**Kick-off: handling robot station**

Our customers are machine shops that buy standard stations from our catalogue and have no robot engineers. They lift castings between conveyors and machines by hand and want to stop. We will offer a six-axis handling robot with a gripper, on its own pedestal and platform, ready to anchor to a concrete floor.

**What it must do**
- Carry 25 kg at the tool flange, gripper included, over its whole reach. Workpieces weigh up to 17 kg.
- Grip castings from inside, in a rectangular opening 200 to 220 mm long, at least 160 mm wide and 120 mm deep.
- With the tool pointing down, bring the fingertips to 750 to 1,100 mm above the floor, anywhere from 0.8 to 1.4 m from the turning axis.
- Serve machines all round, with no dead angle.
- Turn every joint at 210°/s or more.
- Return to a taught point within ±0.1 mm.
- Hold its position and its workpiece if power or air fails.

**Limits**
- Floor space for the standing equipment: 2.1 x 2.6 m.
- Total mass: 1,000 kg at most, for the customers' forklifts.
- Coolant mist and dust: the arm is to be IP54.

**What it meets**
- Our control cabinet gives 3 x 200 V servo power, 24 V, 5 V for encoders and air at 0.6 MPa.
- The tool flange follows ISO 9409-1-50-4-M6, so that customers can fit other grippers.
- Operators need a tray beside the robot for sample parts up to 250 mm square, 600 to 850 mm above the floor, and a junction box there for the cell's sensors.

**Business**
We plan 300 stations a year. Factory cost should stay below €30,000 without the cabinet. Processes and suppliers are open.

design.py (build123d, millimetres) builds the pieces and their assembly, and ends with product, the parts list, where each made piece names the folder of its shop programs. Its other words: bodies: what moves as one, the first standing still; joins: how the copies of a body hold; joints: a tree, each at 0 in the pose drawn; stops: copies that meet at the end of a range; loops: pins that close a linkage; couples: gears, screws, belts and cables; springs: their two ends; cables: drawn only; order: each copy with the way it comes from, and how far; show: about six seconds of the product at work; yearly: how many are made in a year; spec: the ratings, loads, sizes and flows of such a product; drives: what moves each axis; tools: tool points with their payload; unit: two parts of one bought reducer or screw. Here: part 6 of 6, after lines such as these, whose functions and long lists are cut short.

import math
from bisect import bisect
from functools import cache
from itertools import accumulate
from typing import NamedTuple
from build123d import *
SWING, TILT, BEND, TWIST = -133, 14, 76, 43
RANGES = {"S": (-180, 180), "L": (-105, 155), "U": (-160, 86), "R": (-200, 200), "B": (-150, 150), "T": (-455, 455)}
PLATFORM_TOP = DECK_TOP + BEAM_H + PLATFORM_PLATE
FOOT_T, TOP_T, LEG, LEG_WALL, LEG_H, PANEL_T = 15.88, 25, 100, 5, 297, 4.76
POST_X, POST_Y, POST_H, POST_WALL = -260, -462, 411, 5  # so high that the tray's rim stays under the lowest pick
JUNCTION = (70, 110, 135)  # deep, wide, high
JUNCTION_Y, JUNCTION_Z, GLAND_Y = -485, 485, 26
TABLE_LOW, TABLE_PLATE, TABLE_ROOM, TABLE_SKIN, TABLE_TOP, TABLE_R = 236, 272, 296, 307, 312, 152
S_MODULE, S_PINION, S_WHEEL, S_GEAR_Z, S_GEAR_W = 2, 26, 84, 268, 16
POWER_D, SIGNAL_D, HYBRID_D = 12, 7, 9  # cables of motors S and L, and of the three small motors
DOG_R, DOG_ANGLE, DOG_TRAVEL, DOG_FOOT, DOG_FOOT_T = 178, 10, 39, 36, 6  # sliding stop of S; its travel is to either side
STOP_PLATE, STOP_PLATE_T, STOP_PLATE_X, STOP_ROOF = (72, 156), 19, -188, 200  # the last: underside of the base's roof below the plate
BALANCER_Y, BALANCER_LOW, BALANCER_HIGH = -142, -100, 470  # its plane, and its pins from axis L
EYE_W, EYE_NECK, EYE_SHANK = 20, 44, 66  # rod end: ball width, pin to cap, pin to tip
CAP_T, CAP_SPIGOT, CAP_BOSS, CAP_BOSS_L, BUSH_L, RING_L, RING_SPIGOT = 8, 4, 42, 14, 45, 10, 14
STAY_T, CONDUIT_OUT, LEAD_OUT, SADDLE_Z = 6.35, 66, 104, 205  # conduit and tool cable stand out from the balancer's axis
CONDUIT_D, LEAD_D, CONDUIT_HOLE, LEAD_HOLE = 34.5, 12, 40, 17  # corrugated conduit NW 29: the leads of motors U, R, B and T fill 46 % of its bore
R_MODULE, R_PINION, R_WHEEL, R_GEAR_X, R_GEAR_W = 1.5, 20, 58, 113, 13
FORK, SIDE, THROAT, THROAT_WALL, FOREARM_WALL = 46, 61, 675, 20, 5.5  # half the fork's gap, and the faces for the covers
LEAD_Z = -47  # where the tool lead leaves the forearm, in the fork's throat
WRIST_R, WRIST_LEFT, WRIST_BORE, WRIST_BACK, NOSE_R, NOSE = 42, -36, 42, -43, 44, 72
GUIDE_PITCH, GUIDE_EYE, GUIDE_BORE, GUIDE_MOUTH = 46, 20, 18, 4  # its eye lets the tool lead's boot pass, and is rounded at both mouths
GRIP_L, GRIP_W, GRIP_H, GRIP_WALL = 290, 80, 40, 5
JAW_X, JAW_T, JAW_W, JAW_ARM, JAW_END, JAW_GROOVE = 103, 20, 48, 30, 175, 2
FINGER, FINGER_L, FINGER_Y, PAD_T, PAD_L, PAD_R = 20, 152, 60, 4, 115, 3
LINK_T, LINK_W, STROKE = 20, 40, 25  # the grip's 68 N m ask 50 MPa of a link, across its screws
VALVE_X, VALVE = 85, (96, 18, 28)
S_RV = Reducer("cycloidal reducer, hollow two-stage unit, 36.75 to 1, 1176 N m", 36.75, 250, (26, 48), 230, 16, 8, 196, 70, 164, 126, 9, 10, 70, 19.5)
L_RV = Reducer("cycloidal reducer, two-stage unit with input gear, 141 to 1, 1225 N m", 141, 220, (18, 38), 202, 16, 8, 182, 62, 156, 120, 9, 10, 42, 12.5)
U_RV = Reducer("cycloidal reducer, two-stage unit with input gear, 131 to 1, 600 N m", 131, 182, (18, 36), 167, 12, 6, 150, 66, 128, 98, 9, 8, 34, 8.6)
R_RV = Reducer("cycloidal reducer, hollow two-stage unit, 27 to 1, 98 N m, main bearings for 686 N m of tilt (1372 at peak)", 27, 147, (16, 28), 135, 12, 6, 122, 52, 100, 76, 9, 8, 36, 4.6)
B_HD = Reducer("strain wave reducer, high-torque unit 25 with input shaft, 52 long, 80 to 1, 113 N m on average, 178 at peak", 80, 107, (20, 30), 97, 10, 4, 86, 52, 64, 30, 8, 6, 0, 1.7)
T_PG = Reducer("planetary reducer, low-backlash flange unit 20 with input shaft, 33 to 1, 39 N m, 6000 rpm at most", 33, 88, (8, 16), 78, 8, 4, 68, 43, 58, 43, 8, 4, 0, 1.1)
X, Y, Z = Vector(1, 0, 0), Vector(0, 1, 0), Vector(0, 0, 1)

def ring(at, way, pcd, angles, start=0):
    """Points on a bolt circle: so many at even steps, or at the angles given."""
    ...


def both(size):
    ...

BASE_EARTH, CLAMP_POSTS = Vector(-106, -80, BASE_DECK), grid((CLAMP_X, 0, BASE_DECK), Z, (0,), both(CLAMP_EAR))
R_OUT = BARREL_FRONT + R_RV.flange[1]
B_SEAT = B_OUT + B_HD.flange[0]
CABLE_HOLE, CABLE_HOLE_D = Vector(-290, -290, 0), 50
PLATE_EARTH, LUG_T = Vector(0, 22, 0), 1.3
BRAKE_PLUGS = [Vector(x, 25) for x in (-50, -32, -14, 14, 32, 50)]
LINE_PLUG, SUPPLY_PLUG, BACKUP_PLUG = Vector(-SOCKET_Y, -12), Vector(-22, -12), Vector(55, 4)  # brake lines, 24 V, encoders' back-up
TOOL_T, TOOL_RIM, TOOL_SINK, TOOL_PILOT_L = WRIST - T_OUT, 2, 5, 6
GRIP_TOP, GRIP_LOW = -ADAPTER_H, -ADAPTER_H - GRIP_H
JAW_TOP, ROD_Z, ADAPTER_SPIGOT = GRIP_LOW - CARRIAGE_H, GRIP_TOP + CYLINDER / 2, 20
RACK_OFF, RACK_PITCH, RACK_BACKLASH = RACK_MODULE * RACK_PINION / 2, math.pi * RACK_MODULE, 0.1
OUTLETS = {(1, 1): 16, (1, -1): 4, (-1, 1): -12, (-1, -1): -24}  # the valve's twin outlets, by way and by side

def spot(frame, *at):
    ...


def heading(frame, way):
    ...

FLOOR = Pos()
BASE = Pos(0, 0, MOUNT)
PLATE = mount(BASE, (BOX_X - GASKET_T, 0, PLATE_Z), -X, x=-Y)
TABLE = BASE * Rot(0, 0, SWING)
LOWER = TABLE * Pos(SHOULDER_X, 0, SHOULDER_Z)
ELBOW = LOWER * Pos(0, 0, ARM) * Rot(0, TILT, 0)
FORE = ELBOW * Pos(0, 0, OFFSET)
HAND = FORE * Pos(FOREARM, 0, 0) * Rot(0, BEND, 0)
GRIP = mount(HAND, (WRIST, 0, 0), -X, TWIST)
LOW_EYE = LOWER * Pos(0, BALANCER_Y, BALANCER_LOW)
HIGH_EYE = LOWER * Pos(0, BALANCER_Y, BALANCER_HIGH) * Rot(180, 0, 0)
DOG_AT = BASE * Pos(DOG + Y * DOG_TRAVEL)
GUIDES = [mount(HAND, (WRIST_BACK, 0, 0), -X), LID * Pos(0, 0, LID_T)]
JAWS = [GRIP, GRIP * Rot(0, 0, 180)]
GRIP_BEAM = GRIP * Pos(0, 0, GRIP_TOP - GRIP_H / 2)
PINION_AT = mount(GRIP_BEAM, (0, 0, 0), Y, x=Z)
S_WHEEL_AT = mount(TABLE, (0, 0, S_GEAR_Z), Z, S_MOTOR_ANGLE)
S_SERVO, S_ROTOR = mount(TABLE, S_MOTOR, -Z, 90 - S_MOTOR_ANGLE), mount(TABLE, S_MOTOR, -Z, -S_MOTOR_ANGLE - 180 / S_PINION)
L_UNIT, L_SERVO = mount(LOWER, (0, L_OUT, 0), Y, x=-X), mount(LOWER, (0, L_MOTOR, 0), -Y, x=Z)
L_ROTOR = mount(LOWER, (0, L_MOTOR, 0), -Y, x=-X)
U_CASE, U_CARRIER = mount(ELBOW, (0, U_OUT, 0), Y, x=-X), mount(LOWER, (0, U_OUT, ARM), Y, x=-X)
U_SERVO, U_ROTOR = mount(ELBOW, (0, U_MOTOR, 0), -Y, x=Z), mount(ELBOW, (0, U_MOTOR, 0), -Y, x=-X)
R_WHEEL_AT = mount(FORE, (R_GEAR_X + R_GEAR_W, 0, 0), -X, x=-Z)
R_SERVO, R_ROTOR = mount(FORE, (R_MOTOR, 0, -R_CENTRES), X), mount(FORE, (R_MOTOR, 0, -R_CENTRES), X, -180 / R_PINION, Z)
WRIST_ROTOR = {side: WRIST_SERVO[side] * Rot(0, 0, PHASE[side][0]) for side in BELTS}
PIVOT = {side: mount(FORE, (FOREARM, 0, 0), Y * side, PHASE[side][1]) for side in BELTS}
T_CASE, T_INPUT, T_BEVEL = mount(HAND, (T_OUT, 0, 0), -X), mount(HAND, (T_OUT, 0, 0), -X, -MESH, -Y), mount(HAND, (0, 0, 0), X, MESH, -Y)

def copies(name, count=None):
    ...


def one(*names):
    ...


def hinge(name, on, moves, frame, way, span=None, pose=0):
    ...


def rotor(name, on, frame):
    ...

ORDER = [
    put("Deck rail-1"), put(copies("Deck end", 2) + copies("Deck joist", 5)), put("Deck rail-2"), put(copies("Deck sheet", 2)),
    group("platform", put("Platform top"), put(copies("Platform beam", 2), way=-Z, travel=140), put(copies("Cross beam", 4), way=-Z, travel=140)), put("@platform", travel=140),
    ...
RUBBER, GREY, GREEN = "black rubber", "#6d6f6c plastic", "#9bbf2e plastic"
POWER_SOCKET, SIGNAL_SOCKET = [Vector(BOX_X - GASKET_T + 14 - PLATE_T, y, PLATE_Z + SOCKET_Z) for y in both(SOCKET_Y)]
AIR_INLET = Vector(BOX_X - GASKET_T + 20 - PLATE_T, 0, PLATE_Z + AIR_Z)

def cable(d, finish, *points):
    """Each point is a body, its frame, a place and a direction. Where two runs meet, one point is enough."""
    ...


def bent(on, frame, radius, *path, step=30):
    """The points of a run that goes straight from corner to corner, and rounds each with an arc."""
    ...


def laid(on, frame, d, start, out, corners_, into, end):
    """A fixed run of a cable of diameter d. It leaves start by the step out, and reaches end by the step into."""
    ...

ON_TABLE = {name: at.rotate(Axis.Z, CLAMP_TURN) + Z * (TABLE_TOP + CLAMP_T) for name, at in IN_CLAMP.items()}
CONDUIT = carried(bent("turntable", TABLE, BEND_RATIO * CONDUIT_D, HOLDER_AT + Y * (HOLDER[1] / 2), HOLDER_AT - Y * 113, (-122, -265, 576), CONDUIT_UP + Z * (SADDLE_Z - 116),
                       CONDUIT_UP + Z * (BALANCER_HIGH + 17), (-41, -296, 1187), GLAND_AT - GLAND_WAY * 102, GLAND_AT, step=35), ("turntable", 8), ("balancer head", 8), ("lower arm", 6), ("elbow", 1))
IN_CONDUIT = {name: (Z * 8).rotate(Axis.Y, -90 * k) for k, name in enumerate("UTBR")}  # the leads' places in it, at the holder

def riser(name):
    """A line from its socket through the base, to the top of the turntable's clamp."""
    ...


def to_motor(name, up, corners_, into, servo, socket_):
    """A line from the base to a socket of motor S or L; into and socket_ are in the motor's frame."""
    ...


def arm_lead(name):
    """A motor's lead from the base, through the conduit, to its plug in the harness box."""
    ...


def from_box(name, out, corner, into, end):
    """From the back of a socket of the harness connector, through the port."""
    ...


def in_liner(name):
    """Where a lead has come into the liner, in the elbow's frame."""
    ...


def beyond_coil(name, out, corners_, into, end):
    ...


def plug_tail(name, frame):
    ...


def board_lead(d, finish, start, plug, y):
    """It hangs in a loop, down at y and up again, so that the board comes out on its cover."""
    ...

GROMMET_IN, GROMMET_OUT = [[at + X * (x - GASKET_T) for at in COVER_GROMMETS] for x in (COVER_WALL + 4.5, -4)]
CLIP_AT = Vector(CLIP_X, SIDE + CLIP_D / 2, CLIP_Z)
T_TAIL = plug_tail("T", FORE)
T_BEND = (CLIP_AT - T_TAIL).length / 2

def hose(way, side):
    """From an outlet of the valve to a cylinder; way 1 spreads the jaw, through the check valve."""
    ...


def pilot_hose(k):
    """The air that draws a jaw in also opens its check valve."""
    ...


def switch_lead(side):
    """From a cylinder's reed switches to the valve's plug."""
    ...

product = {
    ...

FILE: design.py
    # The ranges are those of the bare arm. S meets its dog and U its lugs about 2 degrees beyond theirs, and L its buffers about 1; R, B and T have the controller's limits.
    # On this pedestal the controller keeps L and U clear of the cell, and for this gripper's lead B within -20 to 95 and T within 180 either way
    "joints": [
        hinge("swing", "frame", "turntable", BASE * Pos(0, 0, TABLE_LOW - 10), Z, RANGES["S"], SWING),
        hinge("shoulder", "turntable", "lower arm", L_UNIT * Pos(0, 0, 30), Z, RANGES["L"]),
        hinge("elbow", "lower arm", "elbow", U_CASE * Pos(0, 0, 30), Z, RANGES["U"], TILT),
        hinge("roll", "elbow", "forearm", FORE * Pos(R_OUT - 10, 0, 0), X, RANGES["R"]),
        hinge("bend", "forearm", "wrist", HAND, Y, RANGES["B"], BEND),
        hinge("twist", "wrist", "tool", GRIP * Pos(0, 0, TOOL_T + 8), Z, RANGES["T"], TWIST),
        *[{"name": name, "type": "slide", "on": "tool", "moves": name, "at": spot(side, JAW_X, 0, GRIP_LOW - 10), "axis": heading(side, -X), "range": [0, STROKE]}
          for name, side in zip(("right jaw", "left jaw"), JAWS)],
        rotor("swing wheel", "turntable", S_WHEEL_AT), rotor("swing rotor", "turntable", S_ROTOR * Rot(180, 0, 0)), rotor("shoulder rotor", "turntable", L_ROTOR * Rot(180, 0, 0)),
        rotor("elbow rotor", "elbow", U_ROTOR * Rot(180, 0, 0)), rotor("roll wheel", "elbow", R_WHEEL_AT * Rot(180, 0, 0)), rotor("roll rotor", "elbow", R_ROTOR),
        rotor("bend input", "forearm", PIVOT[1] * Pos(0, 0, B_SEAT)), rotor("bend rotor", "forearm", WRIST_ROTOR[1]),
        rotor("twist input", "wrist", T_INPUT * Pos(0, 0, T_PG.length)), rotor("idler", "wrist", PIVOT[-1] * Pos(0, 0, FORK)), rotor("twist rotor", "forearm", WRIST_ROTOR[-1]),
        hinge("balancer foot", "turntable", "balancer foot", LOW_EYE, Y),
        # In its last 20 degrees either way, the turntable's lug pushes the dog along its slot; the slot's end then stops both.
        {"name": "stop dog", "type": "slide", "on": "frame", "moves": "stop dog", "at": spot(DOG_AT, 0, 0, STOP_PLATE_T / 2), "axis": [0, -1, 0], "range": [0, 2 * DOG_TRAVEL]},
        rotor("jaw pinion", "tool", PINION_AT),
        {"name": "balancer stroke", "type": "slide", "on": "balancer foot", "moves": "balancer head", "at": spot(LOW_EYE, 0, 0, 270), "axis": [0, 0, 1], "range": [-190, 0]},
    ],
    "loops": [{"between": ["balancer head", "lower arm"], "at": spot(HIGH_EYE, 0, 0, 0), "axis": heading(LOWER, Y)}],
    "stops": [*[{"joint": "stop dog", "at": at, "between": one("Stop dog", "Stop plate")} for at in (0, 2 * DOG_TRAVEL)],
              {"joint": "balancer stroke", "at": 0, "between": one("Mandrel plug", "Tie screw")}],
    "springs": [{"copy": "Balancer spring-1", "from": ["balancer foot", spot(LOW_EYE, 0, 0, EYE_NECK + CAP_T + CAP_SPIGOT)], "to": ["balancer head", spot(HIGH_EYE, 0, 0, EYE_NECK + CAP_T + CAP_SPIGOT)]}],
    "couples": [
        {"follows": "swing wheel", "drive": "swing", "ratio": S_RV.ratio, "between": one("Swing reducer input", "Swing reducer discs"), "unit": True},
        {"follows": "swing rotor", "drive": "swing wheel", "ratio": -S_WHEEL / S_PINION, "between": one("Swing pinion", "Centre gear")},
        {"follows": "shoulder rotor", "drive": "shoulder", "ratio": L_RV.ratio, "between": one("Shoulder reducer input", "Shoulder reducer discs"), "unit": True},
        {"follows": "elbow rotor", "drive": "elbow", "ratio": -U_RV.ratio, "between": one("Elbow reducer input", "Elbow reducer discs"), "unit": True},
        {"follows": "roll wheel", "drive": "roll", "ratio": -R_RV.ratio, "between": one("Roll reducer input", "Roll reducer discs"), "unit": True},
        {"follows": "roll rotor", "drive": "roll wheel", "ratio": -R_WHEEL / R_PINION, "between": one("Roll pinion", "Roll wheel")},
        {"follows": "bend input", "drive": "bend", "ratio": -B_HD.ratio, "between": one("Bend reducer input", "Bend reducer output"), "unit": True},
        {"follows": "bend rotor", "drive": "bend input", "between": one("Bend motor pulley", "Pulley"), "belt": "Bend belt-1"},
        {"follows": "twist input", "drive": "twist", "ratio": T_PG.ratio, "between": one("Twist reducer input", "Twist reducer output"), "unit": True},
        {"follows": "idler", "drive": "twist input", "ratio": 1, "between": copies("Bevel gear", 2)},
        {"follows": "twist rotor", "drive": "idler", "between": one("Twist motor pulley", "Idler pulley"), "belt": "Twist belt-1"},
        {"follows": "jaw pinion", "drive": "right jaw", "ratio": math.degrees(1 / RACK_OFF), "between": one("Jaw pinion", "Rack")},
        {"follows": "left jaw", "drive": "jaw pinion", "ratio": math.radians(RACK_OFF), "between": ["Rack-2", "Jaw pinion-1"]},
    ],
    "drives": [  # motor torque x ratio x efficiency (0.85 cycloidal and planetary, 0.7 strain wave), or the reducer's rating where that is less
        {"joint": "swing", "by": one("Swing motor stator", "Swing motor rotor"), "rated": 930, "peak": 2350, "speed": 210, "brake": True},
        {"joint": "shoulder", "by": one("Shoulder motor stator", "Shoulder motor rotor"), "rated": 1135, "peak": 2850, "speed": 210, "brake": True},
        {"joint": "elbow", "by": one("Elbow motor stator", "Elbow motor rotor"), "rated": 534, "peak": 1350, "speed": 265, "brake": True},
        {"joint": "roll", "by": one("Roll motor stator", "Roll motor rotor"), "rated": 98, "peak": 245, "speed": 420, "brake": True},
        {"joint": "bend", "by": one("Bend motor stator", "Bend motor rotor"), "rated": 113, "peak": 178, "speed": 420, "brake": True},
        {"joint": "twist", "by": one("Twist motor stator", "Twist motor rotor"), "rated": 39, "peak": 100, "speed": 885, "brake": True, "with": "bend"},
        # 1257 mm2 x 0.85 at 0.6 MPa on each jaw; the racks keep the two in step. If the air fails, the check valves keep it in the cylinders.
        *[{"joint": name, "by": [f"Cylinder-{k + 1}", f"Cylinder rod-{k + 1}"], "rated": 640, "peak": 640, "speed": 200} for k, name in enumerate(("right jaw", "left jaw"))],
    ],
    # The load hangs in the middle of the pads. The gripper's 8 kg count toward it; at a friction of 0.6 the pads hold 4.6 times the weight of a 17 kg workpiece.
    "tools": [{"on": "Tool flange-1", "at": spot(GRIP, 0, 0, JAW_TOP - JAW_T + JAW_GROOVE - FINGER_L + PAD_L / 2), "payload_kg": 25}],
    # Supply, all from the controller's cabinet, whose two-channel stop circuit cuts the drives and lets the brakes fall:
    #   servo power, six drives, 3 x 200 V: power socket; 18 A (45 A peak) to motors S and L, 10 A (26 A) to U, 4.5 A (13 A) to R and B, 2.8 A (8 A) to T
    #   24 V, 0.4 A for each brake, on six lines that the cabinet switches singly: power socket to the battery board, where each has its fuse, suppressor and plug
    #   5 V, 1 A and serial lines for the six encoders: signal socket; the board's 3.6 V cell keeps their count while the cabinet is off, on a return of its own
    #   24 V, 0.2 A for the valve and the reed switches (cabinet I/O) from the signal socket, and a tube with air at 0.6 MPa from the bulkhead union: both in the black tool lead
    #   earth: from the power socket to lugs on base and connector plate, and by a core of each motor cable to that motor and the link that it is screwed to
    # Motors S and L each have a power and a signal cable. U, R, B and T each have one hybrid cable, which the grey conduit carries to a plug in the harness box;
    # from there a second reaches the motor's keyed socket. All are robot cable for 360 degrees a metre of twist, and get their contacts after they are drawn in.
    # Wires that part or meet at a socket's back, such as the brakes' and the air tube, end there
    # The junction box gathers the cell's sensor wires. They go on under the platform's skirt to the cabinet, which is left out
    "cables": [
        to_motor("S power", 60, [(12, 26, 530), (50, 190, 545), (56, 190, 440)], -X * 44, S_SERVO, (93, 0, -67)),
        to_motor("S signal", 30, [(-4, 5, 420)], -Y * 26, S_SERVO, (0, 78, -136)),
        to_motor("L power", 19, [(27, 54, 421), (61, 74, 634)], -X * 42, L_SERVO, (93, 0, -67)),
        to_motor("L signal", 22, [(33, 73, 373), (151, 147, 401), (254, 152, 424)], Y * 26, L_SERVO, (0, -78, -136)),
        cable(CONDUIT_D, GREY, *CONDUIT), *[arm_lead(name) for name in IN_CONDUIT],
        cable(LEAD_D, RUBBER, *riser("tool"), *laid("turntable", TABLE, LEAD_D, ON_TABLE["tool"], Z * 23, [(-37, -36, 370), (-42, -85, 348)], -Y * 20, (-44, -130, 346)),
              ("turntable", TABLE, (-92, -232, 430), (-0.4, -0.4, 1)), ("turntable", TABLE, (-72, -280, 570), (0.8, -0.2, 1)), ("balancer head", TABLE, (70, -260, 625), (1, 0.15, 0.35)),
              ("balancer head", LOWER, (0, BALANCER_Y - LEAD_OUT, SADDLE_Z - 8), Z), ("balancer head", LOWER, (0, BALANCER_Y - LEAD_OUT, SADDLE_Z + 14), Z),
              ("lower arm", LOWER, (-44, -284, 470), (-0.2, -0.15, 1)), ("lower arm", LOWER, (-36, -296, 740), (0.55, 0.2, 1)), ("elbow", GUIDES[1], (0, -14, GUIDE_EYE), Y),
              *laid("elbow", ELBOW, LEAD_D, spot(ELBOW.inverse() * GUIDES[1], 0, 16, GUIDE_EYE), Z * 40, [(-20, -169, 266), (-138, -99, 215)], X * 48, GROMMET_OUT[1]),
              *laid("elbow", ELBOW, LEAD_D, GROMMET_IN[1], X * 24, [], X * 39, in_liner("tool")),
              *beyond_coil("tool", 21, [(474, 31, -45)], X * 63, (THROAT - THROAT_WALL - 5, 0, LEAD_Z)), ("forearm", FORE, (THROAT + 3, 0, LEAD_Z), X),
              ("forearm", FORE, (714, 0, -28), (1, 0, 1.4)), ("wrist", HAND, (WRIST_BACK - GUIDE_EYE, 0, -10), Z),
              ("wrist", HAND, (WRIST_BACK - GUIDE_EYE, 0, 10), Z), ("wrist", HAND, (-62, 16, 49), (0.05, 1, 1)), ("wrist", HAND, (-58, 55, 66), (0.1, 1, 0)), ("tool", GRIP, (130, -88, 150), (1, 0.6, -0.4)),
              ("tool", GRIP, (218, -16, 96), (0.3, 0.6, -1)), ("tool", GRIP, (240, 40, -2), (0, 0.3, -1)),
              *bent("tool", GRIP_BEAM, 44, (236, GRIP_W / 2 + VALVE[1] / 2, 46), (236, GRIP_W / 2 + VALVE[1] / 2, 0), (VALVE_X + VALVE[0] / 2, GRIP_W / 2 + VALVE[1] / 2, 0))[2:]),
        cable(LEAD_D, RUBBER, *from_box("U", 21, (49, -23, 209), -X * 37, GROMMET_IN[0]),
              *laid("elbow", ELBOW, LEAD_D, GROMMET_OUT[0], -X * 41, [(-123, 89, 175)], -Z * 49, spot(ELBOW.inverse() * U_SERVO, 63, 0, -64))),
        cable(HYBRID_D, RUBBER, *from_box("R", 23, (46, -11, 182), -X * 17, plug_tail("R", ELBOW))),
        cable(HYBRID_D, RUBBER, *from_box("B", 9, (57, -20, 192), X * 12, in_liner("B")),
              *beyond_coil("B", 9, [(454, -34, -14), (472, -57, -5)], X * 11, plug_tail("B", FORE))),
        cable(HYBRID_D, RUBBER, *from_box("T", 13, (58, -27, 207), X * 12, in_liner("T")), *beyond_coil("T", 11, [(484, 16, 46), (604, 42, 41)], X * 15, CLIP_AT - X * 6),
              *bent("forearm", FORE, T_BEND, CLIP_AT, CLIP_AT + X * (T_BEND + 8), T_TAIL + X * (T_BEND + 8), T_TAIL, step=15)),
        board_lead(6, RUBBER, POWER_SOCKET + Vector(0, -8, -21), LINE_PLUG, -84), board_lead(4, RUBBER, POWER_SOCKET + Vector(0, -1, -23), SUPPLY_PLUG, -41),
        board_lead(3, RUBBER, SIGNAL_SOCKET + Vector(0, 13, -12), BACKUP_PLUG, 58),
        *[board_lead(3, "#b3261e plastic", at, plug, plug.X) for at, plug in zip(ring(POWER_SOCKET, X, 48, range(280, 330, 9)), BRAKE_PLUGS)],
        cable(8, "#2a7fd0 plastic", *laid("frame", BASE, 8, AIR_INLET, X * 17, [(-178, 31, 187), (-176, 63, 175)], -X * 14, SIGNAL_SOCKET + Y * 15)),
        cable(4, GREEN, *laid("frame", BASE, 4, POWER_SOCKET + Vector(0, -16, 15), X * 12, [(-176, -84, 152)], X * 20 + Z * 10, BASE_EARTH - X * 4 - Z * 2)),
        cable(4, GREEN, *laid("frame", BASE, 4, POWER_SOCKET + Vector(0, 22, -9), X * 15, [], -X * 22, spot(BASE.inverse() * PLATE, *(PLATE_EARTH - X * 5 - Z * LUG_T)))),
        cable(6, RUBBER, *laid("elbow", U_SERVO, 6, (60, 0, -73), X * 22, [], -X * 24, (58, 0, -120))),
        *[hose(way, side) for way, side in OUTLETS], pilot_hose(0), pilot_hose(1), *[switch_lead(side) for side in (1, -1)],
        *[cable(6, RUBBER, ("frame", FLOOR, (POST_X - LEG / 2 - 30, JUNCTION_Y + y, JUNCTION_Z - JUNCTION[2] / 2 - 20), (0, 0, -1)),
                ("frame", FLOOR, (POST_X - LEG / 2 - 12, POST_Y + 60 + y / 3, 300), (0.1, 0.5, -1)), ("frame", FLOOR, CABLE_HOLE + Vector(0, y / 3, PLATFORM_TOP + 10), (0, 0, -1)),
                ("frame", FLOOR, CABLE_HOLE + Vector(0, y / 3, PLATFORM_TOP - 60), (0, 0, -1))) for y in both(GLAND_Y)],
    ],
    "order": ORDER,
    "show": [
        {"move": {"swing": 75, "shoulder": 28, "elbow": 22, "bend": -50, "twist": -75, "right jaw": STROKE}, "seconds": 1.6},
        {"move": {"right jaw": 0}, "seconds": 0.4},
        {"move": {"swing": 150, "shoulder": -10, "elbow": -14, "roll": 60, "bend": -20, "twist": 60}, "seconds": 1.5},
        {"move": {"swing": 200, "shoulder": 45, "elbow": 5, "roll": 0, "bend": -50, "twist": 130}, "seconds": 1.3},
        {"move": {"right jaw": STROKE}, "seconds": 0.4},
        {"move": {"swing": 0, "shoulder": 0, "elbow": 0, "bend": 0, "twist": 0, "right jaw": 0}, "seconds": 1.8},
    ],
    # It stands by its weight. For work at full speed, in a fenced cell, the deck takes six M10 floor anchors, which come with the site
    "spec": {"grams": 820000, "volts": 200, "watts": 3000, "ip": 54},  # an estimate: 250 kg for the arm, and 570 for gripper, pedestal, post, platform and deck
}
